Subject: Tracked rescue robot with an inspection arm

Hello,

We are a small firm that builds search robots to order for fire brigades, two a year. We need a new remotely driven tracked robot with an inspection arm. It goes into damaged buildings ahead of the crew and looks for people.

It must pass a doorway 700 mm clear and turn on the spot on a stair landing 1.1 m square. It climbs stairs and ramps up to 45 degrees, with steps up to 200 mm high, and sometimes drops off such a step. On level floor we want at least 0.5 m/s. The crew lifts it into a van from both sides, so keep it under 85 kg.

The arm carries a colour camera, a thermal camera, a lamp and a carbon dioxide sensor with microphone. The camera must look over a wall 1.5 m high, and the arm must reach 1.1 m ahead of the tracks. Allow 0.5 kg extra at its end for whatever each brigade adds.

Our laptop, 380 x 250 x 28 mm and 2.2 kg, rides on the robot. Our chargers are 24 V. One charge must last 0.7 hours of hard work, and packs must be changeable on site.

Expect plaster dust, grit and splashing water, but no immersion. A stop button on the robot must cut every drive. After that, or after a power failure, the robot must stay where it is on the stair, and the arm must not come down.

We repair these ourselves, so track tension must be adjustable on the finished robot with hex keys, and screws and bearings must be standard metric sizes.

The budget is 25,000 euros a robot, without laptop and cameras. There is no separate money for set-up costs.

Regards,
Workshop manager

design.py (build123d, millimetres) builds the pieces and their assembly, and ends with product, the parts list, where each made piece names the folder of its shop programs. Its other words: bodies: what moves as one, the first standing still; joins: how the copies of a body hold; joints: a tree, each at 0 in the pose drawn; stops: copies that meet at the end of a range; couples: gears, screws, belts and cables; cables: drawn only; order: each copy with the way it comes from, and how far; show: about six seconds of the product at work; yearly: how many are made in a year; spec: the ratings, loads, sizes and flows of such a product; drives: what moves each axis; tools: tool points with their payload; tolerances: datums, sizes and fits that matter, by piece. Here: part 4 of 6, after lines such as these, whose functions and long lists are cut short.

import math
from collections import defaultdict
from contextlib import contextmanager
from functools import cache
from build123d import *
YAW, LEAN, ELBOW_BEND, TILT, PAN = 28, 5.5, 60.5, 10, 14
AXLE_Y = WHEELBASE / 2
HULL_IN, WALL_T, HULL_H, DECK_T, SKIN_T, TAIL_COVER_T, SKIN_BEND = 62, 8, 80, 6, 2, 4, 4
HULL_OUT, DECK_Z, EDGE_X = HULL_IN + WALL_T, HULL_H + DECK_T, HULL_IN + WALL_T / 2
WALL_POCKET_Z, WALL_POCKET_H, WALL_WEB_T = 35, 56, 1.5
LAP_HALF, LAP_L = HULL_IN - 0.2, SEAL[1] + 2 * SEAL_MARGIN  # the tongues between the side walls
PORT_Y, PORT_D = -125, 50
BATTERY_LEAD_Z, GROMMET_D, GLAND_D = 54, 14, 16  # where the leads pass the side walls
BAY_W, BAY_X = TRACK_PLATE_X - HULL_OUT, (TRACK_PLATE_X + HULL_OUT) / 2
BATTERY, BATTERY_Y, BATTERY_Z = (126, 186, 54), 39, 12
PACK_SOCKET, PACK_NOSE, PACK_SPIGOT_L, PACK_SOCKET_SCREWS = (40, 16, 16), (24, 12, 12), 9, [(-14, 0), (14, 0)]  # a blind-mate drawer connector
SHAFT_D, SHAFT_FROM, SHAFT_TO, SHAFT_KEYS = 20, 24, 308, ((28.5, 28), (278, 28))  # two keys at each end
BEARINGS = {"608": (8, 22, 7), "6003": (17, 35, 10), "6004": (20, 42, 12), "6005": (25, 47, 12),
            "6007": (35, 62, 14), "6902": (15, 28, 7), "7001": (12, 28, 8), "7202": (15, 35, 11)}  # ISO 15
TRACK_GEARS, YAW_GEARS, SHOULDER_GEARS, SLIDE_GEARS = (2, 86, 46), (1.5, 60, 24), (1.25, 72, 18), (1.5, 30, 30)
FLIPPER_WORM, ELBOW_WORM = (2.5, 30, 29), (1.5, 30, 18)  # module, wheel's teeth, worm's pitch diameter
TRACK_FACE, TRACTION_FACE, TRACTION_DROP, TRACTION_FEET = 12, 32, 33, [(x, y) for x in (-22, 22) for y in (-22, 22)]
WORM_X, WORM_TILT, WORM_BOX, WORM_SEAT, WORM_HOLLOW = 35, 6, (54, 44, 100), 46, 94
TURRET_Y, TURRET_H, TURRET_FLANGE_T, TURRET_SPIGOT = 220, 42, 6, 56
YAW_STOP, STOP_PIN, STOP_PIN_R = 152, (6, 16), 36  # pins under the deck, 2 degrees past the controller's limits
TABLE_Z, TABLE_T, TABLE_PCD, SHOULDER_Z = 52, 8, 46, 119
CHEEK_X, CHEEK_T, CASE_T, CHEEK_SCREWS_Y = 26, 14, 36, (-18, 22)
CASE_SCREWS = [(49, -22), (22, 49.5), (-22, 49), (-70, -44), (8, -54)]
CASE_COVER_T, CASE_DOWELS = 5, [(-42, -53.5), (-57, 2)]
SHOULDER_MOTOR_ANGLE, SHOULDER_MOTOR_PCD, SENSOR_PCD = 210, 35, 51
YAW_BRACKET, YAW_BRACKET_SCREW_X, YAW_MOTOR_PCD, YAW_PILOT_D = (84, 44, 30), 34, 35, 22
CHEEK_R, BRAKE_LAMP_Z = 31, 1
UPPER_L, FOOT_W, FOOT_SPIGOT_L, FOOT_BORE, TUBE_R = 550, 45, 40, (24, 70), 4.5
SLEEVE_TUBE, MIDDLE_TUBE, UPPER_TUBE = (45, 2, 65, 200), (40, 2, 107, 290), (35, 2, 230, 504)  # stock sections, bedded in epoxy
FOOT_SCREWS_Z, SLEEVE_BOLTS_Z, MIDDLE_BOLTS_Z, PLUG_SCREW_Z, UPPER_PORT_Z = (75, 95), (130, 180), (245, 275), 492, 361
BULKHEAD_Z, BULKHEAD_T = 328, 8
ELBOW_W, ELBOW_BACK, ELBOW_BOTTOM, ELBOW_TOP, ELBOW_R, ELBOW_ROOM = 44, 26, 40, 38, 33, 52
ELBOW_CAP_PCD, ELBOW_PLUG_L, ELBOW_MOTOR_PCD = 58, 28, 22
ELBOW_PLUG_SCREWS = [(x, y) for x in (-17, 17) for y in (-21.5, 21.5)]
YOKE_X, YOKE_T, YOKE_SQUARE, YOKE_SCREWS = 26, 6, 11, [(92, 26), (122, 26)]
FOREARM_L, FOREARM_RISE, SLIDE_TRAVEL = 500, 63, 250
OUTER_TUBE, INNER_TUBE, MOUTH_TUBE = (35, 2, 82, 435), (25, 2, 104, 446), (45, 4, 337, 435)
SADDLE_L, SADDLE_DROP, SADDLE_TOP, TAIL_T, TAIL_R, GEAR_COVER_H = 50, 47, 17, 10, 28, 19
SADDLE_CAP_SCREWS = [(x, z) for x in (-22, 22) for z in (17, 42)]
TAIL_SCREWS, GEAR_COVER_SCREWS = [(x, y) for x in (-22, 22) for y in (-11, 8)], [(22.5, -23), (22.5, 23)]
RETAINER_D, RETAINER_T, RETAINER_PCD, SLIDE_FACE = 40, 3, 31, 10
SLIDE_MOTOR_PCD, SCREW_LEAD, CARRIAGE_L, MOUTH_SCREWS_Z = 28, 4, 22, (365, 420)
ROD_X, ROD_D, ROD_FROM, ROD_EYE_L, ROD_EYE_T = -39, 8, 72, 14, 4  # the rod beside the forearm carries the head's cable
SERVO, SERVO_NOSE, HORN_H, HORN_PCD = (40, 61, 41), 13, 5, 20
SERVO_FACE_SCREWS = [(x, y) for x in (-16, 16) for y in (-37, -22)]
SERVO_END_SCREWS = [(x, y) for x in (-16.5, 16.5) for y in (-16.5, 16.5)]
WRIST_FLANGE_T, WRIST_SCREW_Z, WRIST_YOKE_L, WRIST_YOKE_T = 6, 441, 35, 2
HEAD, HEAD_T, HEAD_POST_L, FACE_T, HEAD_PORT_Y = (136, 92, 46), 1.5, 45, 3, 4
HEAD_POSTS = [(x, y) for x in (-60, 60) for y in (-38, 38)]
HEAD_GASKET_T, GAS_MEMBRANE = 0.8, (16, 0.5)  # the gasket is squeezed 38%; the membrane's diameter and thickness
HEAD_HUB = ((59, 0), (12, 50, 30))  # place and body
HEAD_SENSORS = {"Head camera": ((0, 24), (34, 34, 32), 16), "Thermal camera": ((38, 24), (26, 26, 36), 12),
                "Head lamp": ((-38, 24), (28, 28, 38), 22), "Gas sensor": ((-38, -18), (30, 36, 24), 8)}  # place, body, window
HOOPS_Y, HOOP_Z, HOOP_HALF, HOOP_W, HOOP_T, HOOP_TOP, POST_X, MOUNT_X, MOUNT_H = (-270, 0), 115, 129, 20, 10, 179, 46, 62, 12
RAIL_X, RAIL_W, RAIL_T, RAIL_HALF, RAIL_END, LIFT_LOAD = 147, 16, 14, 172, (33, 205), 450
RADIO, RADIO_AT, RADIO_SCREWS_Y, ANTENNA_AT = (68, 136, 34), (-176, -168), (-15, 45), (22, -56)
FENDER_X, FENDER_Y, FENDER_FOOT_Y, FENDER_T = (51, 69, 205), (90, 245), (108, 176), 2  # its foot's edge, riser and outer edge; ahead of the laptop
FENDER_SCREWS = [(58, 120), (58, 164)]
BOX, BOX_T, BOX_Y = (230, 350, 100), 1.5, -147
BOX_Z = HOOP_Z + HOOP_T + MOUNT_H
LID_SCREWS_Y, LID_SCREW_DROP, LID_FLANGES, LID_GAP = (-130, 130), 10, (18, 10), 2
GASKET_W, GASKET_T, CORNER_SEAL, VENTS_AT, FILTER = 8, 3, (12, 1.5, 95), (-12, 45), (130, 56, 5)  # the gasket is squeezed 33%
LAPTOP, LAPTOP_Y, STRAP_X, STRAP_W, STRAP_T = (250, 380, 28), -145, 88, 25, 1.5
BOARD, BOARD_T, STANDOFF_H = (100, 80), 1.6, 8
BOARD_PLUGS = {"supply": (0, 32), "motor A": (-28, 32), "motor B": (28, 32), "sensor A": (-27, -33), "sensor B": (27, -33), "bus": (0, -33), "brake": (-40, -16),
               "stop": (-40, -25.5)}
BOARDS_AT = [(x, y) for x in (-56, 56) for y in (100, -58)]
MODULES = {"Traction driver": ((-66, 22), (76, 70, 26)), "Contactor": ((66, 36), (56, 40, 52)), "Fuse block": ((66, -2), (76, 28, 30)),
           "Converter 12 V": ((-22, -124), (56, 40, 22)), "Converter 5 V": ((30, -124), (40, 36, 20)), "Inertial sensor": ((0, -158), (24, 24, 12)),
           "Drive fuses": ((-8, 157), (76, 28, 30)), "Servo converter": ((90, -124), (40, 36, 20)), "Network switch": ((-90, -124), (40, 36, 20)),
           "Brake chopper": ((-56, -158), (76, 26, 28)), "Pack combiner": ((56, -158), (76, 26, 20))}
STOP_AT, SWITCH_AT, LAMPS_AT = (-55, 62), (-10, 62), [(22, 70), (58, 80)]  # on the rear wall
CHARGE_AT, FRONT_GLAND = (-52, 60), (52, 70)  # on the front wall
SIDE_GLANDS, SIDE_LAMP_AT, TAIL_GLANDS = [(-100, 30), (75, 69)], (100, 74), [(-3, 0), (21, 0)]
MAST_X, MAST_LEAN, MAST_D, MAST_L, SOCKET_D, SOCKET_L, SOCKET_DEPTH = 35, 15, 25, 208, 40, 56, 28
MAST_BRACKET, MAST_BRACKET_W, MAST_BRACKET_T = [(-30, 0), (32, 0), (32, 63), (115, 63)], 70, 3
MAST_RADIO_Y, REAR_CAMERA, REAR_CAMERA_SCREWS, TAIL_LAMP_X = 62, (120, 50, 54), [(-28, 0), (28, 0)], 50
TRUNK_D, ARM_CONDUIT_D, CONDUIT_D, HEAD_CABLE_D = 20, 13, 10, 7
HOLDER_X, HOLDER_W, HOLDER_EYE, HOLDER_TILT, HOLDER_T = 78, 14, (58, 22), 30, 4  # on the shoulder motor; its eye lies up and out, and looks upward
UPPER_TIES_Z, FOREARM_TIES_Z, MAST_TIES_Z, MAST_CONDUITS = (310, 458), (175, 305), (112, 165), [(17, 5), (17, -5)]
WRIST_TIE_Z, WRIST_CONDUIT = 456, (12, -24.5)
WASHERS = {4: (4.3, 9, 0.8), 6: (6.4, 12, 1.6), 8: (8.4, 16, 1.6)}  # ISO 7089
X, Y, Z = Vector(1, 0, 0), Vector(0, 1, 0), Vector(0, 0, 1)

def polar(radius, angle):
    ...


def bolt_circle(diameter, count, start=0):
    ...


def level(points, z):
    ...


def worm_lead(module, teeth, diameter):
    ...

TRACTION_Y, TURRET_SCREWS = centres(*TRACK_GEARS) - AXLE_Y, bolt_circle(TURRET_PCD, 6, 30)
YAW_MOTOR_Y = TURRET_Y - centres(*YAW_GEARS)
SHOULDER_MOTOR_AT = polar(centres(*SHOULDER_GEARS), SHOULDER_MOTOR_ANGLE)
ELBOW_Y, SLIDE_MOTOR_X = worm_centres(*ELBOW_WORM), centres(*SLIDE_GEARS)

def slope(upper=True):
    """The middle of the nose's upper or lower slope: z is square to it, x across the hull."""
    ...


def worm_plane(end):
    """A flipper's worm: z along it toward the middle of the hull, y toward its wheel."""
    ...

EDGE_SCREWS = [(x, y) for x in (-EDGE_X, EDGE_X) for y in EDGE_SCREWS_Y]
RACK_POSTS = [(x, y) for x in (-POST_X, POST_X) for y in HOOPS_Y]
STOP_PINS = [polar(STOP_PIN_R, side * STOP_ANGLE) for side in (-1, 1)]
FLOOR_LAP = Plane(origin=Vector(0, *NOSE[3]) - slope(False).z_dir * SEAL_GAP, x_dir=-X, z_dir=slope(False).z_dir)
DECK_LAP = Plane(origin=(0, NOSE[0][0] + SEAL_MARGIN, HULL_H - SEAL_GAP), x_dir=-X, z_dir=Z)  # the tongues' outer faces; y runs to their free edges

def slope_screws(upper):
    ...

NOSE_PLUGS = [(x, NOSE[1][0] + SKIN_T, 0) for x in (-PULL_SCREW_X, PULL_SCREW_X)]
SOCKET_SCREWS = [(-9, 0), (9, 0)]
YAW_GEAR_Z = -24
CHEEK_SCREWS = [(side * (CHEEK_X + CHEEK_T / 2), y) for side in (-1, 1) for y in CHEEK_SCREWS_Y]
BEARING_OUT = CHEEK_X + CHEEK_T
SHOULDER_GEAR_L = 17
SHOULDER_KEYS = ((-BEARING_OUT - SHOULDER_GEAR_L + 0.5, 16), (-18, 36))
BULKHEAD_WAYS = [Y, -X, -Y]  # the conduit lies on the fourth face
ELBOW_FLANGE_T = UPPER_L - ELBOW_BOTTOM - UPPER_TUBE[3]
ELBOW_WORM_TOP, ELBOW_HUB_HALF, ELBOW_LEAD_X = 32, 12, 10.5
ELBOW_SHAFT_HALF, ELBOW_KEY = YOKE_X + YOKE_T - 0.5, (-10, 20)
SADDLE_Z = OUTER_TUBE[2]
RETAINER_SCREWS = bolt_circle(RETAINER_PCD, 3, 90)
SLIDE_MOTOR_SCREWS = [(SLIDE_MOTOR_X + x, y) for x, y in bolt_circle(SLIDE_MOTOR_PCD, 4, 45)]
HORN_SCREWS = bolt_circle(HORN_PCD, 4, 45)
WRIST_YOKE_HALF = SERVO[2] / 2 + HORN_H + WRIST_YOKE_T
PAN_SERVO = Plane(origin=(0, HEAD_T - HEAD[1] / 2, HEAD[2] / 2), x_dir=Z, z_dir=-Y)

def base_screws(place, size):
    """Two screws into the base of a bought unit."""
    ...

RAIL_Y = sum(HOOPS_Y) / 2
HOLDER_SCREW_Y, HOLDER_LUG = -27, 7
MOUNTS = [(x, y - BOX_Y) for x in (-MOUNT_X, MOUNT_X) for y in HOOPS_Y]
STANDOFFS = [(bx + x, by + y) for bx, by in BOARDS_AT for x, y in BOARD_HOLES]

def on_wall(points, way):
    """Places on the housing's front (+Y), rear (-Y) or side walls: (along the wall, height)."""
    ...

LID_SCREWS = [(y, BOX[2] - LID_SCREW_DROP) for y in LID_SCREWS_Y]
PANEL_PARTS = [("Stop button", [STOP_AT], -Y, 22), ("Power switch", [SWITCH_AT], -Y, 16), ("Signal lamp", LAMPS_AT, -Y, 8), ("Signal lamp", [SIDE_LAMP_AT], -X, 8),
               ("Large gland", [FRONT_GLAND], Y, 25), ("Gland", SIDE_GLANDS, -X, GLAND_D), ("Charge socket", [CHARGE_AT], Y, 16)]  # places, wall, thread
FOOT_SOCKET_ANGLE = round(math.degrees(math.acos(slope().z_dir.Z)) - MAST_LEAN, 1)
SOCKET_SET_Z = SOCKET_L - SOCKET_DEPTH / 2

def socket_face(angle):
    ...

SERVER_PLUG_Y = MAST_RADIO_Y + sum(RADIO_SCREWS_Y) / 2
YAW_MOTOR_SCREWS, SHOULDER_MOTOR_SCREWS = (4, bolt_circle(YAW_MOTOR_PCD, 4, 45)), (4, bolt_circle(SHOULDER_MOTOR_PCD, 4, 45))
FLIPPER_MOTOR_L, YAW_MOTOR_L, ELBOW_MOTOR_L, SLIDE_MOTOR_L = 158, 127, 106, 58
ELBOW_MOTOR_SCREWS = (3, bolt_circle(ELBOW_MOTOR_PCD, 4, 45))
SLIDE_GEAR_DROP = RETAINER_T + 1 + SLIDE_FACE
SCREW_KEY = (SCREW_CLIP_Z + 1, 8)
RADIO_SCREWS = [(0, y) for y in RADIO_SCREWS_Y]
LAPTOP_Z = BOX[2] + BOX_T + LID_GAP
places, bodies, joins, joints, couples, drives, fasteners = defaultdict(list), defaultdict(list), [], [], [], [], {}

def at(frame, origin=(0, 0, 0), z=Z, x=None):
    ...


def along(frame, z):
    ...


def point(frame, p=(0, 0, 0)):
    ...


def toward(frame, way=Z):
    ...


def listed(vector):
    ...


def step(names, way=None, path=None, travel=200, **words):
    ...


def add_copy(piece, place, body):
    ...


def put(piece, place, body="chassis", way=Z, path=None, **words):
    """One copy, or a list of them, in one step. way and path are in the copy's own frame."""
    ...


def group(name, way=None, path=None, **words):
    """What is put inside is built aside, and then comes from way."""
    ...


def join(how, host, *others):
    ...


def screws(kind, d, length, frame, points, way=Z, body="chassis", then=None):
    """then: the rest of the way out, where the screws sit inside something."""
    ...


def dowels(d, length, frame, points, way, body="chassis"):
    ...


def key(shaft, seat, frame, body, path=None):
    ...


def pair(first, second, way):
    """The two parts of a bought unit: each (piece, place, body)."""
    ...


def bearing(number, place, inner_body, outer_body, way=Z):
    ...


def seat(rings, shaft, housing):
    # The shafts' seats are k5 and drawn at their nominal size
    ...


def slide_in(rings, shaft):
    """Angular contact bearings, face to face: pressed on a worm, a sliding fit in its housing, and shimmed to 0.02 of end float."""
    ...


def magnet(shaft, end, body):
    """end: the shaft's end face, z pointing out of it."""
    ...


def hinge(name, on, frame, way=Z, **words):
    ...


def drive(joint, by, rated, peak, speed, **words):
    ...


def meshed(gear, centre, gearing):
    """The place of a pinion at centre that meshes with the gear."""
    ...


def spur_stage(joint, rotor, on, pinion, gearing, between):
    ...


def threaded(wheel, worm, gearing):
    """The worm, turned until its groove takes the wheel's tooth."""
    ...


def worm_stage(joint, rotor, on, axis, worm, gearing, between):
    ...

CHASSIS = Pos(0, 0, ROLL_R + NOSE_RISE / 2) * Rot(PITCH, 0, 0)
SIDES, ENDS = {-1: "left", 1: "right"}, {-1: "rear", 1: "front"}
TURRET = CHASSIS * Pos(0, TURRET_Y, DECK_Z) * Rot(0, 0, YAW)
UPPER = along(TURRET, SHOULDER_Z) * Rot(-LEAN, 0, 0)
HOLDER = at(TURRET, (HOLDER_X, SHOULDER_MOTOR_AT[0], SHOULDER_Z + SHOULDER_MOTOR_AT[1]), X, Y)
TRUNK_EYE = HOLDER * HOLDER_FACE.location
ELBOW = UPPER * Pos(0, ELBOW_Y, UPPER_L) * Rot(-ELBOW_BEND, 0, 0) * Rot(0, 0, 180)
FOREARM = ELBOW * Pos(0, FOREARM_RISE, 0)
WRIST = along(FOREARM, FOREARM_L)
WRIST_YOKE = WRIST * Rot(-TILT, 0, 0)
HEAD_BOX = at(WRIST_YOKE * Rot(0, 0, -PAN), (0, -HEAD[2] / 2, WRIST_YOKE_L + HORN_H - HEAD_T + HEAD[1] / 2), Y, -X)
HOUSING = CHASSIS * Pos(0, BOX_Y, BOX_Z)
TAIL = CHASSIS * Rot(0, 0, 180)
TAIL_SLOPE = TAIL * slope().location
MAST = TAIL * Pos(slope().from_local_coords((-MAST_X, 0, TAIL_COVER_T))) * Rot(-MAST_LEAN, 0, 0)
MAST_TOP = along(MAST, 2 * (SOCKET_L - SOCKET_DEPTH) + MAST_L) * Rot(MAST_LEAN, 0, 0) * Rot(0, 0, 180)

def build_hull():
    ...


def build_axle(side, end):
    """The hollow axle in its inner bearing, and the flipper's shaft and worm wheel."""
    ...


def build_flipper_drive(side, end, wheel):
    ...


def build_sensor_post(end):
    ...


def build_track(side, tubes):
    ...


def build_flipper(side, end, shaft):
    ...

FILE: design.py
def build_shoulder():
    """The arm's foot between gear case and cheek, on the turret shaft."""
    body, rotor = "shoulder", "shoulder rotor"
    axis, side_view = at(UPPER, z=X, x=Z), at(TURRET, (0, 0, SHOULDER_Z), X, Y)
    case_at, right, width = along(side_view, -CHEEK_X - CASE_T), toward(axis), BEARINGS["6004"][2]
    gear_at = along(axis, -BEARING_OUT - SHOULDER_GEAR_L)
    motor_at = side_view * Pos(*SHOULDER_MOTOR_AT, -CHEEK_X)
    pinion_at = meshed(gear_at, motor_at.position, SHOULDER_GEARS)
    shaft = put("Shoulder shaft", axis, body)
    magnet(shaft, along(axis, BEARING_OUT + 4), body)
    for way in (1, -1):
        key(SHAFT_D, SHOULDER_KEYS[1], at(axis, x=way * X), body)
    put("Arm foot", axis, body)
    put("Shoulder ring", along(axis, FOOT_W / 2), body)
    put("Shoulder ring", along(axis, width - BEARING_OUT), body, -Z)
    with group("gear case", -right):
        case = put("Gear case", case_at, "yaw")
        seat([bearing("6004", along(axis, -BEARING_OUT), body, "yaw", -Z)], shaft, case)
        join("press", case, put("Pinion bush", along(motor_at, -CHEEK_T), "yaw", -Z))
    with group("cheek", right):
        cheek = put("Cheek", along(side_view, CHEEK_X), "yaw")
        seat([bearing("6004", along(axis, BEARING_OUT - width), body, "yaw")], shaft, cheek)
    output = along(pinion_at, BEARING_OUT + SHOULDER_GEAR_L - CHEEK_X) * Rot(180, 0, 0)
    motor = pair(("Shoulder motor", motor_at * Rot(180, 0, 0), "yaw"), ("Shoulder motor shaft", output, rotor), right)
    screws("Cap", 4, 14, motor_at, level(SHOULDER_MOTOR_SCREWS[1], 5 - CHEEK_T), -Z, "yaw")
    pinion = put("Shoulder pinion", pinion_at, rotor, -Z)
    join("glue", motor[1], pinion)  # retaining compound keeps it on its key
    for way in (1, -1):
        key(SHAFT_D, SHOULDER_KEYS[0], at(axis, x=way * X), body, [7 * X, -40 * Z])
    gear = put("Shoulder gear", gear_at, body, -Z)
    join("glue", shaft, gear)  # retaining compound takes the working torque, so the keys never work loose
    put("Circlip 20", along(gear_at, -1.2), body, -Z)
    put("Circlip 20", along(axis, BEARING_OUT), body)
    # The dowels' holes were reamed through cover and empty case in one go, with a mandrel in the two bush seats
    join("press", case, *dowels(4, 12, case_at, level(CASE_DOWELS, 12 - CASE_COVER_T), -Z, "yaw"))
    with group("case cover", -right):
        bush_at = along(motor_at, -CASE_T - CASE_COVER_T)
        cover, bush = put("Case cover", along(case_at, -CASE_COVER_T), "yaw"), put("Pinion bush", bush_at, "yaw")
        join("press", bush, cover, put("Blanking plug", bush_at, "yaw", -Z))
    screws("Button", 3, 12, case_at, level(CASE_SCREWS, -CASE_COVER_T), -Z, "yaw")
    with group("conduit holder", right):
        join("clamp", motor[0], put("Conduit holder", HOLDER, "yaw"))
        put("Large gland", TRUNK_EYE, "yaw")
        put("Panel nut M25", at(TRUNK_EYE, -HOLDER_T * Z, -Z, X), "yaw", travel=12)
    screws("Cap", 3, 20, HOLDER, [(-HOLDER_LUG, HOLDER_SCREW_Y, HOLDER_W / 2)], -X, "yaw")
    put("Lock nut M3", at(HOLDER, (HOLDER_LUG, HOLDER_SCREW_Y, HOLDER_W / 2), X), "yaw")
    put("Shoulder sensor", along(side_view, BEARING_OUT), "yaw")
    screws("Cap", 3, 12, side_view, level(bolt_circle(SENSOR_PCD, 2, 90), BEARING_OUT + 3), Z, "yaw")
    join("glue", cheek, put("Brake lamp", at(side_view, (-CHEEK_R, BRAKE_LAMP_Z, CHEEK_X + CHEEK_T / 2), -X), "yaw"))
    with group("turret shaft", toward(TURRET, -Z)):
        turret_shaft = put("Turret shaft", TURRET, "yaw")
        put("Turntable", along(TURRET, TABLE_Z), "yaw")
        screws("Cap", 6, 16, TURRET, level(bolt_circle(TABLE_PCD, 4, 45), TABLE_Z + TABLE_T), Z, "yaw")
    screws("Cap", 6, 20, TURRET, level(CHEEK_SCREWS, TABLE_Z), -Z, "yaw")
    hinge("yaw", "chassis", TURRET, range=[-YAW_STOP - YAW, YAW_STOP - YAW])
    hinge(body, "yaw", axis, range=[LEAN - 90, LEAN + 60])
    spur_stage(body, rotor, "yaw", pinion_at, SHOULDER_GEARS, [pinion, gear])
    drive(body, motor, 60, 90, 15, brake=True)  # 1500:1; the board's current limit keeps the gearhead to its 22.5 N m; the level arm with its payload asks 38 N m
    return turret_shaft


def hull_seal(host, end, lap):
    join("glue", host, put("Hull seal", end * lap.location * Pos(0, LAP_L / 2)))


def build_deck():
    up, base, rotor = toward(CHASSIS), CHASSIS * Pos(0, TURRET_Y, DECK_Z), "yaw rotor"
    gear_at, bracket_at = along(TURRET, YAW_GEAR_Z), CHASSIS * Pos(0, YAW_MOTOR_Y, HULL_H - YAW_BRACKET[2])
    pinion_at = meshed(gear_at, bracket_at.position, YAW_GEARS)
    with group("deck", up):
        put("Deck", along(CHASSIS, HULL_H))
        housing = put("Turret housing", base)
        screws("Cap", 6, 12, base, level(TURRET_SCREWS, TURRET_FLANGE_T))
        pins = dowels(*STOP_PIN, base, level(STOP_PINS, TURRET_FLANGE_T - 1 - STOP_PIN[1]), Z)
        join("press", housing, *pins)
        lower = bearing("6005", base, "yaw", "chassis", -Z)
        put("Inner spacer", along(TURRET, BEARINGS["6005"][2]), "yaw")
        upper = bearing("6005", along(base, TURRET_H - BEARINGS["6005"][2]), "yaw", "chassis")
        with group("shoulder", up):
            seat([lower, upper], build_shoulder(), housing)
        key(SHAFT_D, (YAW_GEAR_Z + 2, 18), TURRET, "yaw", [7 * X, -40 * Z])
        sensor = pair(("Yaw sensor", along(base, -9), "chassis"), ("Yaw sensor rotor", along(TURRET, -9), "yaw"), -up)
        with group("yaw gear", -up):
            gear = put("Yaw gear", gear_at, "yaw")
            [pin] = dowels(*STOP_PIN, gear_at, [(-STOP_PIN_R, 0, 1)], Z, "yaw")
            join("press", gear, pin)
        join("glue", housing, sensor[0])
        join("glue", gear, sensor[1])
        put("End washer", along(gear_at, -3), "yaw", -Z)
        screws("Button", 8, 16, gear_at, [(0, 0, -3)], -Z, "yaw")
        with group("yaw drive", toward(CHASSIS, -Y)):
            put("Yaw bracket", bracket_at)
            motor = pair(("Yaw motor", bracket_at, "chassis"), ("Yaw motor shaft", along(pinion_at, -12), rotor), -up)
            screws("Button", 4, 12, bracket_at, level(YAW_MOTOR_SCREWS[1], 8))
            pinion = put("Yaw pinion", pinion_at, rotor)
            join("glue", motor[1], pinion)
        screws("Button", 5, 16, CHASSIS, [(x, YAW_MOTOR_Y - 10, DECK_Z) for x in (-YAW_BRACKET_SCREW_X, YAW_BRACKET_SCREW_X)])
    screws("Button", 5, 16, CHASSIS, level(EDGE_SCREWS, DECK_Z))
    put("Conduit fender", along(CHASSIS, DECK_Z), path=[10 * Z, -150 * Y, 300 * Z])
    screws("Button", 5, 8, CHASSIS, level(FENDER_SCREWS, DECK_Z + FENDER_T))
    with group("floor", -up):
        floor = put("Floor", along(CHASSIS, -HULL_H - SKIN_T))
        for end in (CHASSIS, TAIL):
            hull_seal(floor, end, FLOOR_LAP)
    screws("Button", 5, 12, CHASSIS, level(EDGE_SCREWS, -HULL_H - SKIN_T), -Z)
    spur_stage("yaw", rotor, "chassis", pinion_at, YAW_GEARS, [pinion, gear])
    drive("yaw", motor, 37.5, 40, 30, brake=True)  # 750:1; across a slope of 45 degrees the level arm asks 27 N m
    return [{"joint": "yaw", "at": way * YAW_STOP - YAW, "between": [pin, fixed]} for way, fixed in zip((1, -1), pins)]


def socket(piece, place, face, skin):
    put(piece, place)
    screws("Button", 5, 12, face, level(SOCKET_SCREWS, -skin), -Z)


def radio(piece, place, under):
    put(piece, place)
    screws("Button", 4, 2 * ((under + 7) // 2), place, level(RADIO_SCREWS, -under), -Z)


def build_covers_and_mast():
    with group("nose", toward(CHASSIS, Y)):
        nose = put("Nose cover", CHASSIS)
        hull_seal(nose, CHASSIS, DECK_LAP)
        join("snap", nose, *put("Nose plug", [at(CHASSIS, p, Y) for p in NOSE_PLUGS]))
    with group("tail", toward(TAIL, Y)):
        hull_seal(put("Tail cover", TAIL), TAIL, DECK_LAP)
        socket("Foot socket", MAST, MAST * socket_face(FOOT_SOCKET_ANGLE).location, TAIL_COVER_T)
        put("Gland", [TAIL_SLOPE * Pos(*p, TAIL_COVER_T) for p in TAIL_GLANDS])
        put("Panel nut M16", [at(TAIL_SLOPE, p, -Z) for p in level(TAIL_GLANDS, 0)])
    for frame, skin in ((CHASSIS, SKIN_T), (TAIL, TAIL_COVER_T)):
        for upper in (True, False):
            screws("Button", 4, skin + 8, frame * slope(upper).location, level(slope_screws(upper), skin))
    mast = put("Mast", along(MAST, SOCKET_L - SOCKET_DEPTH))
    top = MAST_TOP * Rot(180 + MAST_LEAN, 0, 0)
    with group("mast head", toward(MAST)):
        put("Mast bracket", MAST_TOP)
        socket("Top socket", top, MAST_TOP * Rot(180, 0, 0), MAST_BRACKET_T)
        camera_at = along(MAST_TOP, MAST_BRACKET_T)
        put("Rear camera", camera_at)
        screws("Button", 4, 10, MAST_TOP, level(REAR_CAMERA_SCREWS, 0), -Z)
        radio("Video server", MAST_TOP * Pos(0, MAST_RADIO_Y, MAST_BRACKET[-1][1] + MAST_BRACKET_T), MAST_BRACKET_T)
    for frame in (MAST, top):
        for side in SIDES:
            screws("Set", 5, 8, frame, [(side * (MAST_D / 2 + 8), 0, SOCKET_SET_Z)], side * X)
    put("Tail lamp", at(camera_at, (TAIL_LAMP_X, 0, 0), -Z, -X), travel=20)
    join("tie", mast, *put("Mast tie", [along(MAST, z) for z in MAST_TIES_Z], way=None, in_place="tied"))


def build_housing():
    put("Rack post", [CHASSIS * Pos(x, y, DECK_Z) for x, y in RACK_POSTS])
    with group("rack", toward(CHASSIS)):
        put("Left rail", CHASSIS * Pos(-RAIL_X, RAIL_Y, HOOP_TOP))
        radio_at = CHASSIS * Pos(*RADIO_AT, HOOP_TOP + RAIL_T)
        radio("Radio", radio_at, RAIL_T)
        put("Antenna", radio_at * Pos(*ANTENNA_AT, RADIO[2]), travel=20)
        put("Rack hoop", [CHASSIS * Pos(0, y, HOOP_Z) for y in HOOPS_Y], way=-Z)
        put("Right rail", CHASSIS * Pos(RAIL_X, RAIL_Y, HOOP_TOP))
        screws("Button", 5, 20, CHASSIS, [(side * RAIL_X, y, HOOP_TOP + RAIL_T) for side in SIDES for y in HOOPS_Y])
    screws("Cap", 6, 50, CHASSIS, level(RACK_POSTS, HOOP_Z + HOOP_T))
    put("Rubber mount", [HOUSING * Pos(x, y, -MOUNT_H) for x, y in MOUNTS])
    put("Cable boot", CHASSIS * Pos(0, PORT_Y, DECK_Z))
    with group("housing", toward(CHASSIS)):
        box = put("Housing", HOUSING)
        join("press", box, *put("Standoff", [HOUSING * Pos(*p) for p in STANDOFFS], way=-Z))
        corners = [HOUSING * Pos(-sx * (BOX[0] / 2 - BOX_T), -sy * (BOX[1] / 2 - BOX_T), 2 * BOX_T) * Rot(0, 0, 90 * k) for k, (sx, sy) in enumerate(((1, 1), (-1, 1), (-1, -1), (1, -1)))]
        join("glue", box, *put("Corner seal", corners))
        for way in (X, -X):
            join("press", box, *put("Clinch nut", [at(HOUSING, Vector(p) - way * BOX_T, -way) for p in on_wall(LID_SCREWS, way)]))
            join("glue", box, put("Vent filter", at(HOUSING, Vector(on_wall([VENTS_AT], way)[0]) - way * BOX_T, -way, Y), path=[8 * Z, -120 * way.X * Y]))
        put("Driver board", [HOUSING * Pos(x, y, STANDOFF_H) for x, y in BOARDS_AT])
        screws("Cap", 3, 6, HOUSING, level(STANDOFFS, STANDOFF_H + BOARD_T))
        for piece, (place, size) in MODULES.items():
            put(piece, HOUSING * Pos(*place, BOX_T))
            screws("Button", 3, 8, HOUSING, level(base_screws(place, size), 0), -Z)
        for piece, points, way, thread in PANEL_PARTS:
            put(piece, [at(HOUSING, p, way) for p in on_wall(points, way)])
            put(f"Panel nut M{thread}", [at(HOUSING, Vector(p) - way * BOX_T, -way, Z) for p in on_wall(points, way)], path=[42 * Z, 120 * X])
    screws("Button", 5, 8, HOUSING, level(MOUNTS, BOX_T))
    with group("lid", toward(CHASSIS)):
        lid = put("Housing lid", along(HOUSING, BOX[2]))
        join("glue", lid, put("Lid gasket", along(HOUSING, BOX[2] + LID_GAP - GASKET_T), way=-Z))
    for way in (X, -X):
        screws("Button", 4, 8, HOUSING, [Vector(p) + way * (BOX_T + 0.2) for p in on_wall(LID_SCREWS, way)], way)
    laptop = put("Laptop", HOUSING * Pos(0, LAPTOP_Y - BOX_Y, LAPTOP_Z))
    join("rests", lid, laptop)
    for strap in put("Strap", [HOUSING * Pos(x, 0, 0) for x in (-STRAP_X, STRAP_X)], way=None, in_place="tied"):
        join("tie", strap, laptop, box)


def round_tube(kind, d, length, frame, tube, heights, ways, body):
    """Screws into the faces of a square tube."""
    for way in ways:
        screws(kind, d, length, frame, [way * tube[0] / 2 + Z * z for z in heights], way, body)


def tube_spacers(piece, host, tube, heights):
    for z in heights[::-1]:
        join("glue", host, put(piece, at(UPPER, (0, tube[1] - tube[0] / 2 + 0.02, z), Y, Z), "shoulder", -X))


def tube_bolts(tube, heights):
    round_tube("Button", 5, tube[0] + 10, UPPER, tube, heights, [Y], "shoulder")
    put("Lock nut M5", [at(UPPER, (0, -tube[0] / 2, z), -Y) for z in heights], "shoulder")


def bed(piece, frame, body, *tubes):
    join("glue", put(piece, frame, body, None, in_place="poured"), *tubes)


def build_upper_arm():
    body, forearm, rotor = "shoulder", "elbow", "elbow worm"
    box, axis = along(UPPER, UPPER_L), at(ELBOW, z=-X, x=Z)
    worm_at, plug_at, up, left = threaded(axis, box, ELBOW_WORM), along(box, -ELBOW_BOTTOM), toward(UPPER), toward(UPPER, -X)
    sleeve = put("Arm sleeve", UPPER, body)
    round_tube("Button", 5, 12, UPPER, SLEEVE_TUBE, FOOT_SCREWS_Z, [X, -X], body)
    with group("middle tube", up):
        middle = put("Middle tube", UPPER, body)
        tube_spacers("Middle spacer", middle, MIDDLE_TUBE, SLEEVE_BOLTS_Z)
    tube_bolts(SLEEVE_TUBE, SLEEVE_BOLTS_Z)
    bed("Sleeve bedding", UPPER, body, sleeve, middle)
    with group("elbow box", up):
        housing = put("Elbow housing", box, body)
        far = bearing("6902", along(axis, ELBOW_HUB_HALF + 1), forearm, body, -Z)
        sensor = pair(("Elbow sensor", along(axis, ELBOW_HUB_HALF - 3), body), ("Elbow sensor rotor", along(axis, ELBOW_HUB_HALF - 3), forearm), left)
        join("glue", housing, sensor[0])
        upper = bearing("7001", along(box, ELBOW_WORM_TOP - BEARINGS["7001"][2]), rotor, body, -Z)
        join("glue", housing, upper[1])  # retaining compound holds it while the worm is screwed in
        with group("elbow wheel", left):
            shaft = put("Elbow shaft", axis, forearm)
            key(15, ELBOW_KEY, axis, forearm)
            wheel = put("Elbow wheel", axis, forearm)
            put("Shim 15", along(axis, ELBOW_HUB_HALF), forearm)
            put("Shim 15", along(axis, -ELBOW_HUB_HALF - 1), forearm, -Z)
        join("glue", wheel, sensor[1])
        cap_at = at(box, (-ELBOW_W / 2, ELBOW_Y, 0), X, Y)
        with group("elbow cap", left):
            cap = put("Elbow cap", cap_at, body)
            seat([bearing("6902", along(axis, -ELBOW_HUB_HALF - 1 - BEARINGS["6902"][2]), forearm, body)], shaft, cap)
        seat([far], shaft, housing)
        screws("Countersunk", 3, 8, cap_at, level(bolt_circle(ELBOW_CAP_PCD, 3), -3), -Z, body)
        with group(rotor, -up, lead=worm_lead(*ELBOW_WORM), at=listed(box.position)):  # screwed in through the wheel's throat
            worm = put("Elbow worm", worm_at, rotor)
            slide_in([bearing("7001", plug_at, rotor, body, -Z)], worm)
        join("glue", worm, upper[0])  # retaining compound keeps the ring from creeping; the thrust goes through the worm's shoulder
        with group("elbow motor", -up):
            put("Elbow plug", plug_at, body)
            face = -ELBOW_BOTTOM - ELBOW_PLUG_L
            motor = pair(("Elbow motor", along(box, face), body), ("Elbow motor shaft", along(worm_at, face), rotor), -up)
            screws("Cap", 3, 25, plug_at, level(ELBOW_MOTOR_SCREWS[1], -7), Z, body)
        screws("Cap", 4, 14, plug_at, level(ELBOW_PLUG_SCREWS, -ELBOW_FLANGE_T), -Z, body)
        tube = put("Upper tube", UPPER, body, -Z)
        put("Tube bulkhead", along(UPPER, BULKHEAD_Z), body, -Z)
        round_tube("Button", 4, 8, UPPER, UPPER_TUBE, [BULKHEAD_Z], BULKHEAD_WAYS, body)
        tube_spacers("Upper spacer", tube, UPPER_TUBE, MIDDLE_BOLTS_Z)
        round_tube("Button", 4, 8, UPPER, UPPER_TUBE, [PLUG_SCREW_Z], [X, Y, -X, -Y], body)
    tube_bolts(MIDDLE_TUBE, MIDDLE_BOLTS_Z)
    bed("Middle bedding", UPPER, body, middle, tube)
    for side in SIDES:
        yoke = put("Yoke plate", along(axis, side * (YOKE_X + YOKE_T / 2) - YOKE_T / 2), forearm, side * Z)
        join("glue", shaft, yoke)  # the square carries the torque, and retaining compound fills its play
        put("Yoke washer", at(axis, (0, 0, side * (YOKE_X + YOKE_T)), side * Z), forearm)
        screws("Button", 5, 12, axis, [(0, 0, side * (YOKE_X + YOKE_T + 2))], side * Z, forearm)
    join("tie", tube, *put("Arm tie", [along(UPPER, z) for z in UPPER_TIES_Z], body, None, in_place="tied"))
    join("snap", tube, put("Small grommet", at(UPPER, (UPPER_TUBE[0] / 2, 0, UPPER_PORT_Z), X), body))
    hinge(forearm, body, axis, range=[ELBOW_BEND - 170, ELBOW_BEND])
    worm_stage(forearm, rotor, body, toward(axis), box, ELBOW_WORM, [worm, wheel])
    drive(forearm, motor, 25, 50, 20, brake=True)  # 1050:1; the worm's lead of 4.8 degrees locks it, and at 25 N m the flanks see 460 MPa of 660


def build_forearm():
    body, rotor, spindle = "elbow", "slide rotor", "lead screw"
    saddle_at, ahead = along(FOREARM, SADDLE_Z), toward(FOREARM)
    tail_at, motor_at = along(saddle_at, -TAIL_T), saddle_at * Pos(SLIDE_MOTOR_X, 0, 0)
    screw_at, gear_at = along(tail_at, BEARINGS["608"][2]), along(tail_at, -SLIDE_GEAR_DROP)
    pinion_at = meshed(gear_at, motor_at.position, SLIDE_GEARS)
    with group("forearm", toward(FOREARM, Y)):
        saddle = put("Saddle", saddle_at, body)
        tube = put("Outer tube", FOREARM, body, Y)
        cap_at = at(saddle_at, (0, OUTER_TUBE[0] / 2, 0), Y, -X)
        join("clamp", tube, saddle, put("Saddle cap", cap_at, body))
        screws("Button", 4, 12, cap_at, level(SADDLE_CAP_SCREWS, 4), Z, body)
        plate = put("Tail plate", tail_at, body, -Z)
        screws("Countersunk", 4, 16, tail_at, level(TAIL_SCREWS, 0), -Z, body)
        rings = bearing("608", tail_at, spindle, body, -Z)
        put("Bearing retainer", along(tail_at, -RETAINER_T), body, -Z)
        screws("Countersunk", 3, 8, tail_at, level(RETAINER_SCREWS, -RETAINER_T), -Z, body)
        motor = pair(("Slide motor", motor_at, body), ("Slide motor shaft", along(pinion_at, SLIDE_GEAR_DROP + TAIL_T) * Rot(180, 0, 0), rotor), ahead)
        screws("Countersunk", 3, 16, tail_at, level(SLIDE_MOTOR_SCREWS, 0), -Z, body)
        with group("slider", ahead):
            carriage = put("Carriage", saddle_at, "slide")
            screw, nut = pair(("Lead screw", screw_at, spindle), ("Lead screw nut", along(saddle_at, 2), "slide"), -ahead)
            join("glue", carriage, nut, put("Inner tube", FOREARM, "slide"))
        seat([rings], screw, plate)
        put("Gear spacer", along(gear_at, SLIDE_FACE), spindle, -Z)
        key(8, SCREW_KEY, screw_at, spindle, [4 * X, -30 * Z])
        gear, pinion = put("Slide gear", gear_at, spindle, -Z), put("Slide gear", pinion_at, rotor, -Z)
        join("press", screw, gear)
        join("press", motor[1], pinion)
        put("Circlip 8", along(gear_at, -0.8), spindle, -Z)
        put("Gear cover", along(tail_at, -GEAR_COVER_H), body, -Z)
        screws("Button", 4, 25, tail_at, level(GEAR_COVER_SCREWS, -GEAR_COVER_H), -Z, body)
        join("glue", tube, put("Rod eye", along(FOREARM, MOUTH_TUBE[2] - ROD_EYE_L), body))
        sleeve = put("Mouth sleeve", FOREARM, body)
        bush = put("Slide bush", FOREARM, body)
        for way in (X, -X):  # the screws' tips reach 2 into the bush, which is the slide's outer stop
            seats = [way * MOUTH_TUBE[0] / 2 + Z * z for z in MOUTH_SCREWS_Z]
            put("Washer M4", [at(FOREARM, p, way) for p in seats], body)
            screws("Button", 4, 10, FOREARM, [p + WASHERS[4][2] * way for p in seats], way, body)
        bed("Mouth bedding", FOREARM, body, sleeve, tube)
    for side in SIDES:
        screws("Button", 6, 16, ELBOW, [(side * (YOKE_X + YOKE_T), y, z) for z, y in YOKE_SCREWS], side * X, body)
    join("tie", tube, *put("Arm tie", [at(FOREARM, z * Z, Z, -X) for z in FOREARM_TIES_Z], body, None, in_place="tied"))
    joints.append({"name": "slide", "type": "slide", "on": body, "moves": "slide", "at": listed(saddle_at.position), "axis": listed(ahead), "range": [0, SLIDE_TRAVEL]})
    hinge(spindle, body, screw_at)
    couples.append({"follows": spindle, "drive": "slide", "ratio": -360 / SCREW_LEAD, "between": [screw, nut], "unit": True})
    spur_stage(spindle, rotor, body, pinion_at, SLIDE_GEARS, [pinion, gear])
    drive("slide", motor, 100, 200, 30, brake=True)  # it finds its zero on the closed stop, by the rise of its current
    return [{"joint": "slide", "at": 0, "between": [carriage, plate]}, {"joint": "slide", "at": SLIDE_TRAVEL, "between": [carriage, bush]}]

def build_head():
    plug_at, tilt_at, pan_at = along(FOREARM, INNER_TUBE[3]), at(WRIST, (SERVO[2] / 2, 0, 0), X, Y), HEAD_BOX * PAN_SERVO.location
    ahead = toward(FOREARM)
    with group("wrist", ahead, travel=400):
        put("Wrist plug", plug_at, "slide")
        tilt = pair(("Servo", tilt_at, "slide"), ("Servo horn", at(WRIST_YOKE, (SERVO[2] / 2, 0, 0), X, Y), "tilt"), ahead)
        screws("Cap", 3, 12, plug_at, level(SERVO_END_SCREWS, 0), -Z, "slide")
    round_tube("Button", 3, 6, FOREARM, INNER_TUBE, [WRIST_SCREW_Z], [X, Y, -X, -Y], "slide")
    put("Cable rod", FOREARM * Pos(ROD_X, 0, 0), "slide", -Z, travel=400)
    screws("Cap", 4, 14, plug_at, [(ROD_X, 0, WRIST_FLANGE_T)], Z, "slide")
    with group("head", ahead):
        join("snap", put("Head box", HEAD_BOX, "pan"), put("Large grommet", at(HEAD_BOX, (-HEAD[0] / 2, HEAD_PORT_Y, HEAD[2] / 2), -X), "pan"))
        pan = [add_copy("Servo", pan_at, "pan"), add_copy("Servo horn", at(WRIST_YOKE, (0, 0, WRIST_YOKE_L + HORN_H), -Z, X), "tilt")]
        step(pan, path=[toward(HEAD_BOX, 10 * Y), toward(HEAD_BOX, 80 * Z)])
        screws("Button", 3, 8, pan_at, level(SERVO_FACE_SCREWS, HEAD_T), Z, "pan")
        put("Wrist yoke", WRIST_YOKE, "tilt", -Z)
        screws("Button", 3, 6, WRIST_YOKE, level(HORN_SCREWS, WRIST_YOKE_L - WRIST_YOKE_T), -Z, "tilt")
        for piece, (place, size, _) in HEAD_SENSORS.items():
            put(piece, HEAD_BOX * Pos(*place, HEAD_T), "pan")
            screws("Button", 3, 8, HEAD_BOX, level(base_screws(place, size), 0), -Z, "pan")
        put("Head hub", HEAD_BOX * Pos(*HEAD_HUB[0], HEAD_T), "pan")
        screws("Button", 3, 8, HEAD_BOX, level(base_screws(*HEAD_HUB), 0), -Z, "pan")
        put("Head post", [HEAD_BOX * Pos(*p, HEAD_T) for p in HEAD_POSTS], "pan")
        screws("Button", 3, 6, HEAD_BOX, level(HEAD_POSTS, 0), -Z, "pan")
        face = HEAD_T + HEAD_POST_L
        with group("head face", toward(HEAD_BOX)):
            front = put("Head face", along(HEAD_BOX, face), "pan")
            gasket = put("Head gasket", along(HEAD_BOX, face - HEAD_GASKET_T), "pan", -Z)
            join("glue", front, gasket, put("Gas membrane", at(HEAD_BOX, (*HEAD_SENSORS["Gas sensor"][0], face + FACE_T)), "pan"))
        put("Head bezel", along(HEAD_BOX, face + FACE_T), "pan")
        screws("Button", 3, 12, HEAD_BOX, level(HEAD_POSTS, face + FACE_T + HEAD_T), Z, "pan")
    for side in SIDES:
        screws("Button", 3, 6, WRIST_YOKE, [(side * WRIST_YOKE_HALF, y, z) for y, z in HORN_SCREWS], side * X, "tilt")
    join("tie", tilt[0], put("Wrist tie", along(FOREARM, WRIST_TIE_Z), "slide", None, in_place="tied"))
    hinge("tilt", "slide", WRIST, -X, range=[-90 - TILT, 90 - TILT])
    hinge("pan", "tilt", WRIST_YOKE, range=[PAN - 240, PAN + 90])  # half a turn brings the face under the forearm, to look ahead and down
    drive("tilt", tilt, 3, 6, 60)
    drive("pan", pan, 2, 6, 60)


def build_robot():
    build_hull()
    axles = {(side, end): build_axle(side, end) for side in SIDES for end in ENDS}
    for end in ENDS:
        build_sensor_post(end)
    for (side, end), (_, wheel, _) in axles.items():
        build_flipper_drive(side, end, wheel)
    for side in SIDES:
        build_track(side, {end: axles[side, end][0] for end in ENDS})
    for (side, end), (_, _, shaft) in axles.items():
        build_flipper(side, end, shaft)
    stops = build_deck()
    build_housing()
    build_covers_and_mast()
    build_upper_arm()
    stops += build_forearm()
    build_head()
    return stops


def copies(piece, shape):
    return [place * shape for place in places[piece]]


stops = build_robot()

# ======== Wiring. A cable has several cores and holds both leads of what it feeds, save the single 16 mm2 cores
# 24 V, 80 A: two packs (50 A fuse in each) -> their sockets (2 x 6 mm2 silicone, 10 mm) -> pack combiner -> fuse block (80 A) -> contactor (100 A) -> traction driver and drive fuses.
# The combiner's ideal diodes let no current into a pack, so a full one may join a spent one, and the socket of an empty bay is dead.
# Behind the combiner, plus and minus are single silicone cores of 16 mm2 (8 mm, 110 A).
# Charge socket -> the combiner's charge input (10 A, a diode to each pack), 2 x 1.5 mm2.
# The brake chopper lies on the traction driver's supply, 2 x 1.5 mm2. It burns what the motors return (110 W down a stair, 290 W at most) and keeps the bus to 31 V.
# Drive fuses: 20 A to each rear board and 7.5 A to each front board, 2 x 2.5 mm2 (7 mm); 7.5 A to the servo converter.
# Stop circuit, 24 V, 2.3 A: fuse block (5 A) -> power switch -> stop button -> contactor coil, the traction driver's enable input and each board's stop plug.
# The ten brake coils have no other supply, so the button sets them whatever the bus or a controller does. It cuts all drives; the laptop runs on.
# Six of them, 0.05 N m and 4 W each, back the worms of flippers, elbow and slide. Their cores lie in the motors' cables and end in the boards' motor plugs.
# 12 V, 8 A, from the servo converter: the head's two bus servos (4 A peak each).
# 12 V, 5 A, from its converter behind the power switch: radio, network switch, rear camera and video server, head hub, lamps.
# 5 V, 2 A, likewise: inertial sensor. The head hub makes 5 V for its sensors, and each board for its encoders and angle sensors.
# Traction motors, 18 A, with encoders: traction driver (2 x 32 A, limited to 43 A), 2 x 4 mm2 in an 8 mm cable each. Their brakes: the two rear boards.
# Every bridge of the boards has a shunt and a current limit, which its trimmer sets to the motor's peak:
# - flipper motors, 5.9 A, limit 9 A, with encoders, and their angle sensors: the two rear boards, 2 x 1.5 mm2 in a 6 mm cable each;
# - yaw motor (1.8 A, limit 1.9 A) with brake, encoder and potentiometer, and slide motor (limit 1 A) with encoder: front left board;
# - shoulder motor (1.4 A, limit 2 A) with brake, encoder and angle sensor, and elbow motor (1.3 A, limit 2.5 A) with encoder and potentiometer: front right board.
# The controller reads the same shunts, and opens a bridge that has stood at its limit for 2 seconds.
# One RS-485 pair chains the laptop, the inertial sensor, the boards, the traction driver and, up the arm, the servos; the drivers stop when it falls silent.
# The network switch links radio, laptop, video server (rear camera) and head hub (cameras, gas sensor, lamp).
# The head's cable (7 mm) holds 2 x 0.75 mm2 for the servos, 2 x 0.34 mm2 for the hub, and three pairs for bus and network.
# Up the arm it shares a spiral wrap (11.5 inside) with the slide's motor (4) and encoder (2.5) and the elbow's sensor (2.5); the trunk is 16 inside.
PALE, SHEATH, RED_SHEATH = "#d5d8d4 plastic", "black rubber", "red plastic"
TRUNK_BOW, TRUNK_LEADS = [(36, 145, 140), (176, 166, 161), (140, 14, 338)], (47, 132)
cables = []


def on(body, frame, *points):
    return [(body, point(frame, tuple(p))) for p in points]


def in_hull(*points):
    return on("chassis", CHASSIS, *points)


def in_box(*points):
    return on("chassis", HOUSING, *points)


def cable(d, finish, corners, bend=4):
    """Straight from corner to corner, each rounded to bend x d where there is room."""
    spots = [p for _, p in corners]
    ways = [(b - a).normalized() for a, b in zip(spots, spots[1:])]
    turns = [0, *(math.tan(math.radians(a.get_angle(b)) / 2) for a, b in zip(ways, ways[1:])), 0]
    radii = [(b - a).length / (s + t or 1) for a, b, s, t in zip(spots, spots[1:], turns, turns[1:])]
    through = [(*corners[0], ways[0])]
    for k, (body, p) in enumerate(corners[1:-1]):
        reach = turns[k + 1] * min(bend * d, radii[k], radii[k + 1])
        through += [(body, p - ways[k] * reach, ways[k]), (body, p + ways[k + 1] * reach, ways[k + 1])]
    through.append((*corners[-1], ways[-1]))
    apart = [b for a, b in zip(through, through[1:]) if (b[1] - a[1]).length > 0.5]
    cables.append({"d": d, "finish": finish, "through": [[body, listed(p), listed(way)] for body, p, way in [through[0], *apart]]})


def terminal(module, x=0, y=0):
    (cx, cy), size = MODULES[module]
    return cx + x, cy + y, BOX_T + size[2]


def plug(side, end, name, x=0):
    return side * BOARDS_AT[-1][0] + BOARD_PLUGS[name][0] + x, BOARDS_AT[end < 0][1] + BOARD_PLUGS[name][1], STANDOFF_H + BOARD_T


def down_to(target, height):
    return in_box((*target[:2], height), target)


def jumper(d, finish, start, target, height):
    cable(d, finish, down_to(start, height)[::-1] + down_to(target, height))


def riser(lane, z, height, target):
    """Up through the boot in its own lane, and over to a terminal."""
    x, y = lane
    return in_hull((x, PORT_Y + y, z), (x, PORT_Y + y, BOX_Z + height)) + down_to(target, height)


def wire_hull():
    for side in SIDES:
        def lane(angle):
            return polar(17, 90 - side * (90 - angle))

        spigot = EDGE_X + WALL_WEB_T / 2 - PACK_SPIGOT_L
        lead = [(side * x, y, z) for x, y, z in ((spigot, BATTERY_Y, BATTERY_LEAD_Z), (10, BATTERY_Y, BATTERY_LEAD_Z), (6, -30, 42))]
        cable(10, RED_SHEATH, in_hull(*lead) + riser(lane(72), 42, 71 + 5 * side, terminal("Pack combiner", -22 + 7 * side)), 3.1)
        cable(8, SHEATH, in_hull((side * (BAY_X - 35), 0, -TRACTION_DROP), *[(side * 19, 0, z) for z in (-TRACTION_DROP, 29)])
              + riser(lane(36), 29, 60 + 5 * side, terminal("Traction driver", -8, 10 * side + 5)), 3.1)
        jumper(2.5, SHEATH, terminal("Traction driver", -15, 10 * side + 5), plug(side, -1, "brake"), 38)  # the brake's cores leave the motor's cable here
        for end, channel in ((1, "A"), (-1, "B")):
            tail = [worm_plane(end).from_local_coords((0, 0, WORM_BOX[2] / 2 + FLIPPER_MOTOR_L + run)) + side * WORM_X * X for run in (0, 17)]
            z = 54 if end > 0 else 14
            cable(6, SHEATH, in_hull(*tail, (tail[1].X, tail[1].Y, z)) + riser(lane(18 * end - 18), z, 50 - 4 * end, plug(side, -1, f"motor {channel}")))
            round_yaw = [(side * 23, 195, 32), (side * 23, 110, 32)] * (end > 0)
            cable(3, SHEATH, in_hull((side * 14, end * AXLE_Y, 11), (side * 14, end * AXLE_Y, 32), *round_yaw)
                  + riser((side * 5, end * 5), 32, 42 + 2 * end, plug(side, -1, f"sensor {channel}")))
    tail = HULL_H - YAW_BRACKET[2] - YAW_MOTOR_L + 7
    for d, x, lane_at, z, height, port in ((5, 0, (0, 0), 62, 92, "motor A"), (2.5, 5, (0, 9), 68, 84, "sensor A"), (2.5, -5, (-9, 0), 68, 76, "brake")):
        cable(d, SHEATH, in_hull((x, YAW_MOTOR_Y - 12, tail), (x, 100, tail), (x, 100, z)) + riser(lane_at, z, height, plug(-1, 1, port)))
    under = [(x, y, HULL_H - 3) for x, y in ((27, TURRET_Y), (55, TURRET_Y), (55, 110))]
    cable(2, SHEATH, in_hull(*under, (12, 110, 72)) + riser((0, -9), 72, 80, plug(-1, 1, "sensor A", 5)))
    cable(2.5, SHEATH, on("chassis", MAST_TOP, *[(TAIL_LAMP_X, *p) for p in ((14, -53), (32, -53), (32, -26), (18, -12), (18, MAST_BRACKET_T))]))
    server, camera = MAST_BRACKET[-1][1] + MAST_BRACKET_T + RADIO[2] / 2, MAST_BRACKET_T + REAR_CAMERA[2] / 2
    cable(4, SHEATH, on("chassis", MAST_TOP, (46, REAR_CAMERA[1] / 2, camera), (46, 50, camera), (56, 50, server), (RADIO[0] / 2, 50, server)))  # video, and 12 V for the server
    heads = ([(-45, 0, -40), (-45, 0, MAST_BRACKET_T)], [(-24, 30, -32), (0, SERVER_PLUG_Y, 10), (0, SERVER_PLUG_Y, MAST_BRACKET[-1][1] + MAST_BRACKET_T)])
    for k, (gland, beside, head) in enumerate(zip(TAIL_GLANDS[::-1], MAST_CONDUITS, heads)):
        inside = riser(polar(17, 252 + 36 * k), 46, 78 - 12 * k, terminal(("Converter 12 V", "Network switch")[k], -10, 10))[::-1]
        inside += in_hull((12 * k - 6, -AXLE_Y - 20, 34))  # between the two worm wheels
        cable(CONDUIT_D, PALE, inside + on("chassis", TAIL_SLOPE, (*gland, -22), (*gland, 40))
              + on("chassis", MAST, (*beside, MAST_TIES_Z[0] - 12), (*beside, MAST_TIES_Z[1] + 14)) + on("chassis", MAST_TOP, *head))


def wire_housing():
    jumper(8, RED_SHEATH, terminal("Pack combiner", 14), terminal("Fuse block", -13), 56)
    jumper(8, SHEATH, terminal("Pack combiner", 2), terminal("Fuse block", -24), 56)
    jumper(6, RED_SHEATH, terminal("Traction driver", 20, -24), terminal("Brake chopper", -28), 72)
    jumper(8, RED_SHEATH, terminal("Fuse block", 28), terminal("Contactor", 14, 12), 84)
    jumper(8, RED_SHEATH, terminal("Contactor", -16, 14), terminal("Traction driver", 20, 28), 88)
    jumper(8, RED_SHEATH, terminal("Contactor", 0, 12), terminal("Drive fuses", 30, -6), 92)
    jumper(8, SHEATH, terminal("Fuse block", 4, 8), terminal("Traction driver", 20, 16), 74)
    jumper(8, SHEATH, terminal("Fuse block", -4, -6), terminal("Drive fuses", 30, 6), 82)
    x, z = CHARGE_AT
    cable(6, RED_SHEATH, in_box((x, BOX[1] / 2 - 20, z), (x, 116, z), (104, 116, z), (104, -40, z)) + down_to(terminal("Pack combiner", 30), z))
    for k, (side, end) in enumerate((side, end) for side in SIDES for end in ENDS):
        jumper(7, RED_SHEATH, terminal("Drive fuses", 11 * k - 24), plug(side, end, "supply"), 78 + 4 * side + 10 * (end < 0))
    jumper(4, RED_SHEATH, terminal("Drive fuses", 18), terminal("Servo converter", 10, 8), 70)
    jumper(3, RED_SHEATH, terminal("Converter 12 V", -20, 8), terminal("Network switch", 10, 8), 40)
    jumper(3, SHEATH, terminal("Fuse block", -32, -8), (*MOUNTS[2], BOX_T + 2.75), 46)  # bonds the housing to the minus rail
    jumper(3, SHEATH, terminal("Converter 5 V", -8, -8), terminal("Inertial sensor", 6), 36)
    chain = [terminal("Inertial sensor", 0, 6), plug(-1, -1, "bus", -2), plug(-1, -1, "bus", 2), plug(1, -1, "bus", -2), plug(1, -1, "bus", 2), plug(1, 1, "bus", 2), plug(1, 1, "bus", -2), plug(-1, 1, "bus", 2),
             plug(-1, 1, "bus", -2), terminal("Traction driver", -25, 25)]
    for start, target, height in zip(chain[::2], chain[1::2], (46, 64, 64, 64, 64)):
        jumper(3, SHEATH, start, target, height)
    rear = -BOX[1] / 2
    switch, stop = ([[(x + dx, rear + depth, z), (x + dx, rear + 58, z)] for dx in (-4, 4)] for (x, z), depth in ((SWITCH_AT, 30), (STOP_AT, 40)))
    cable(3, RED_SHEATH, in_box(*switch[1]) + down_to(terminal("Fuse block", 16, -8), 62))
    cable(3, RED_SHEATH, in_box(*switch[0], *stop[1][::-1]))
    cable(3, RED_SHEATH, in_box(*stop[0]) + down_to(terminal("Contactor", 0, -16), 96))
    enable = terminal("Traction driver", -30, -20)
    stop_line = [terminal("Contactor", -8, -16), plug(1, 1, "stop"), plug(-1, 1, "stop"), enable, plug(-1, -1, "stop"), plug(1, -1, "stop")]
    for start, target, height in zip(stop_line, stop_line[1:], (68, 34, 44, 44, 30)):
        jumper(3, RED_SHEATH, start, target, height)
    for converter, x in (("Converter 12 V", -20), ("Converter 5 V", 0)):
        cable(3, RED_SHEATH, in_box(*switch[0]) + down_to(terminal(converter, x, 14), SWITCH_AT[1]), 3.1)
    for (x, z), source in zip(LAMPS_AT, (terminal("Converter 5 V", 10, 14), terminal("Servo converter", -10, 14))):  # on their inputs: power on, drives live
        cable(2.5, SHEATH, in_box((x, rear + 16, z), (x, rear + 40, z)) + down_to(source, z))
    left, (data, power) = -BOX[0] / 2, SIDE_GLANDS
    cable(2.5, SHEATH, in_box((left + 16, *SIDE_LAMP_AT), (left + 34, *SIDE_LAMP_AT)) + down_to(enable, SIDE_LAMP_AT[1]))  # it lights while the stop button is out
    cable(4, SHEATH, down_to(terminal("Inertial sensor", -6, 8), data[1] + 4)[::-1] + in_box((left + 22, *data), (left, *data)))
    for (y, z), x in zip(SIDE_GLANDS, (-10, 0)):
        cable(3, SHEATH, in_box((left, y, z + 3.5), (left + 20, y, z + 3.5), (left + 20, y - 14, 56)) + down_to(terminal("Network switch", x, -8), 56), 3.1)
    cable(8, PALE, in_box((left, *data), (left - 52, *data), (left - 52, data[0], LAPTOP_Z + 10), (-LAPTOP[0] / 2, data[0], LAPTOP_Z + 10)), 3.2)
    socket_x = RADIO_AT[0] + 20
    radio_front, (y, z) = RADIO_AT[1] + RADIO[1] / 2 - BOX_Y, power
    cable(5, PALE, in_box((socket_x, radio_front, z + 3.5), (socket_x, y, z + 3.5), (left, y, z + 3.5)), 3.1)  # the radio's network lead, and its supply
    cable(4, RED_SHEATH, in_box((RADIO_AT[0], radio_front, z - 2), (RADIO_AT[0], y, z - 2), (left + 30, y, z - 2)) + down_to(terminal("Converter 12 V", -20, -8), 72))


def coil(start, end, turns):
    """The head's cable, heat-set as a coiled cord round the rod; it draws out with the slide."""
    radius, through = ROD_D / 2 + HEAD_CABLE_D / 2 + 1, []
    for k in range(4 * turns + 1):
        (x, y), (dx, dy) = polar(radius, 90 * k - 90), polar(2 * math.pi * radius, 90 * k)
        spot, way = point(FOREARM, (ROD_X + x, y, start + (end - start) * k / 4 / turns)), toward(FOREARM, (dx, dy, (end - start) / turns))
        through.append(["elbow" if k <= 2 * turns else "slide", listed(spot), listed(way.normalized())])
    cables.append({"d": HEAD_CABLE_D, "finish": PALE, "through": through})
    return (ROD_X, -radius, start), (ROD_X, -radius, end)
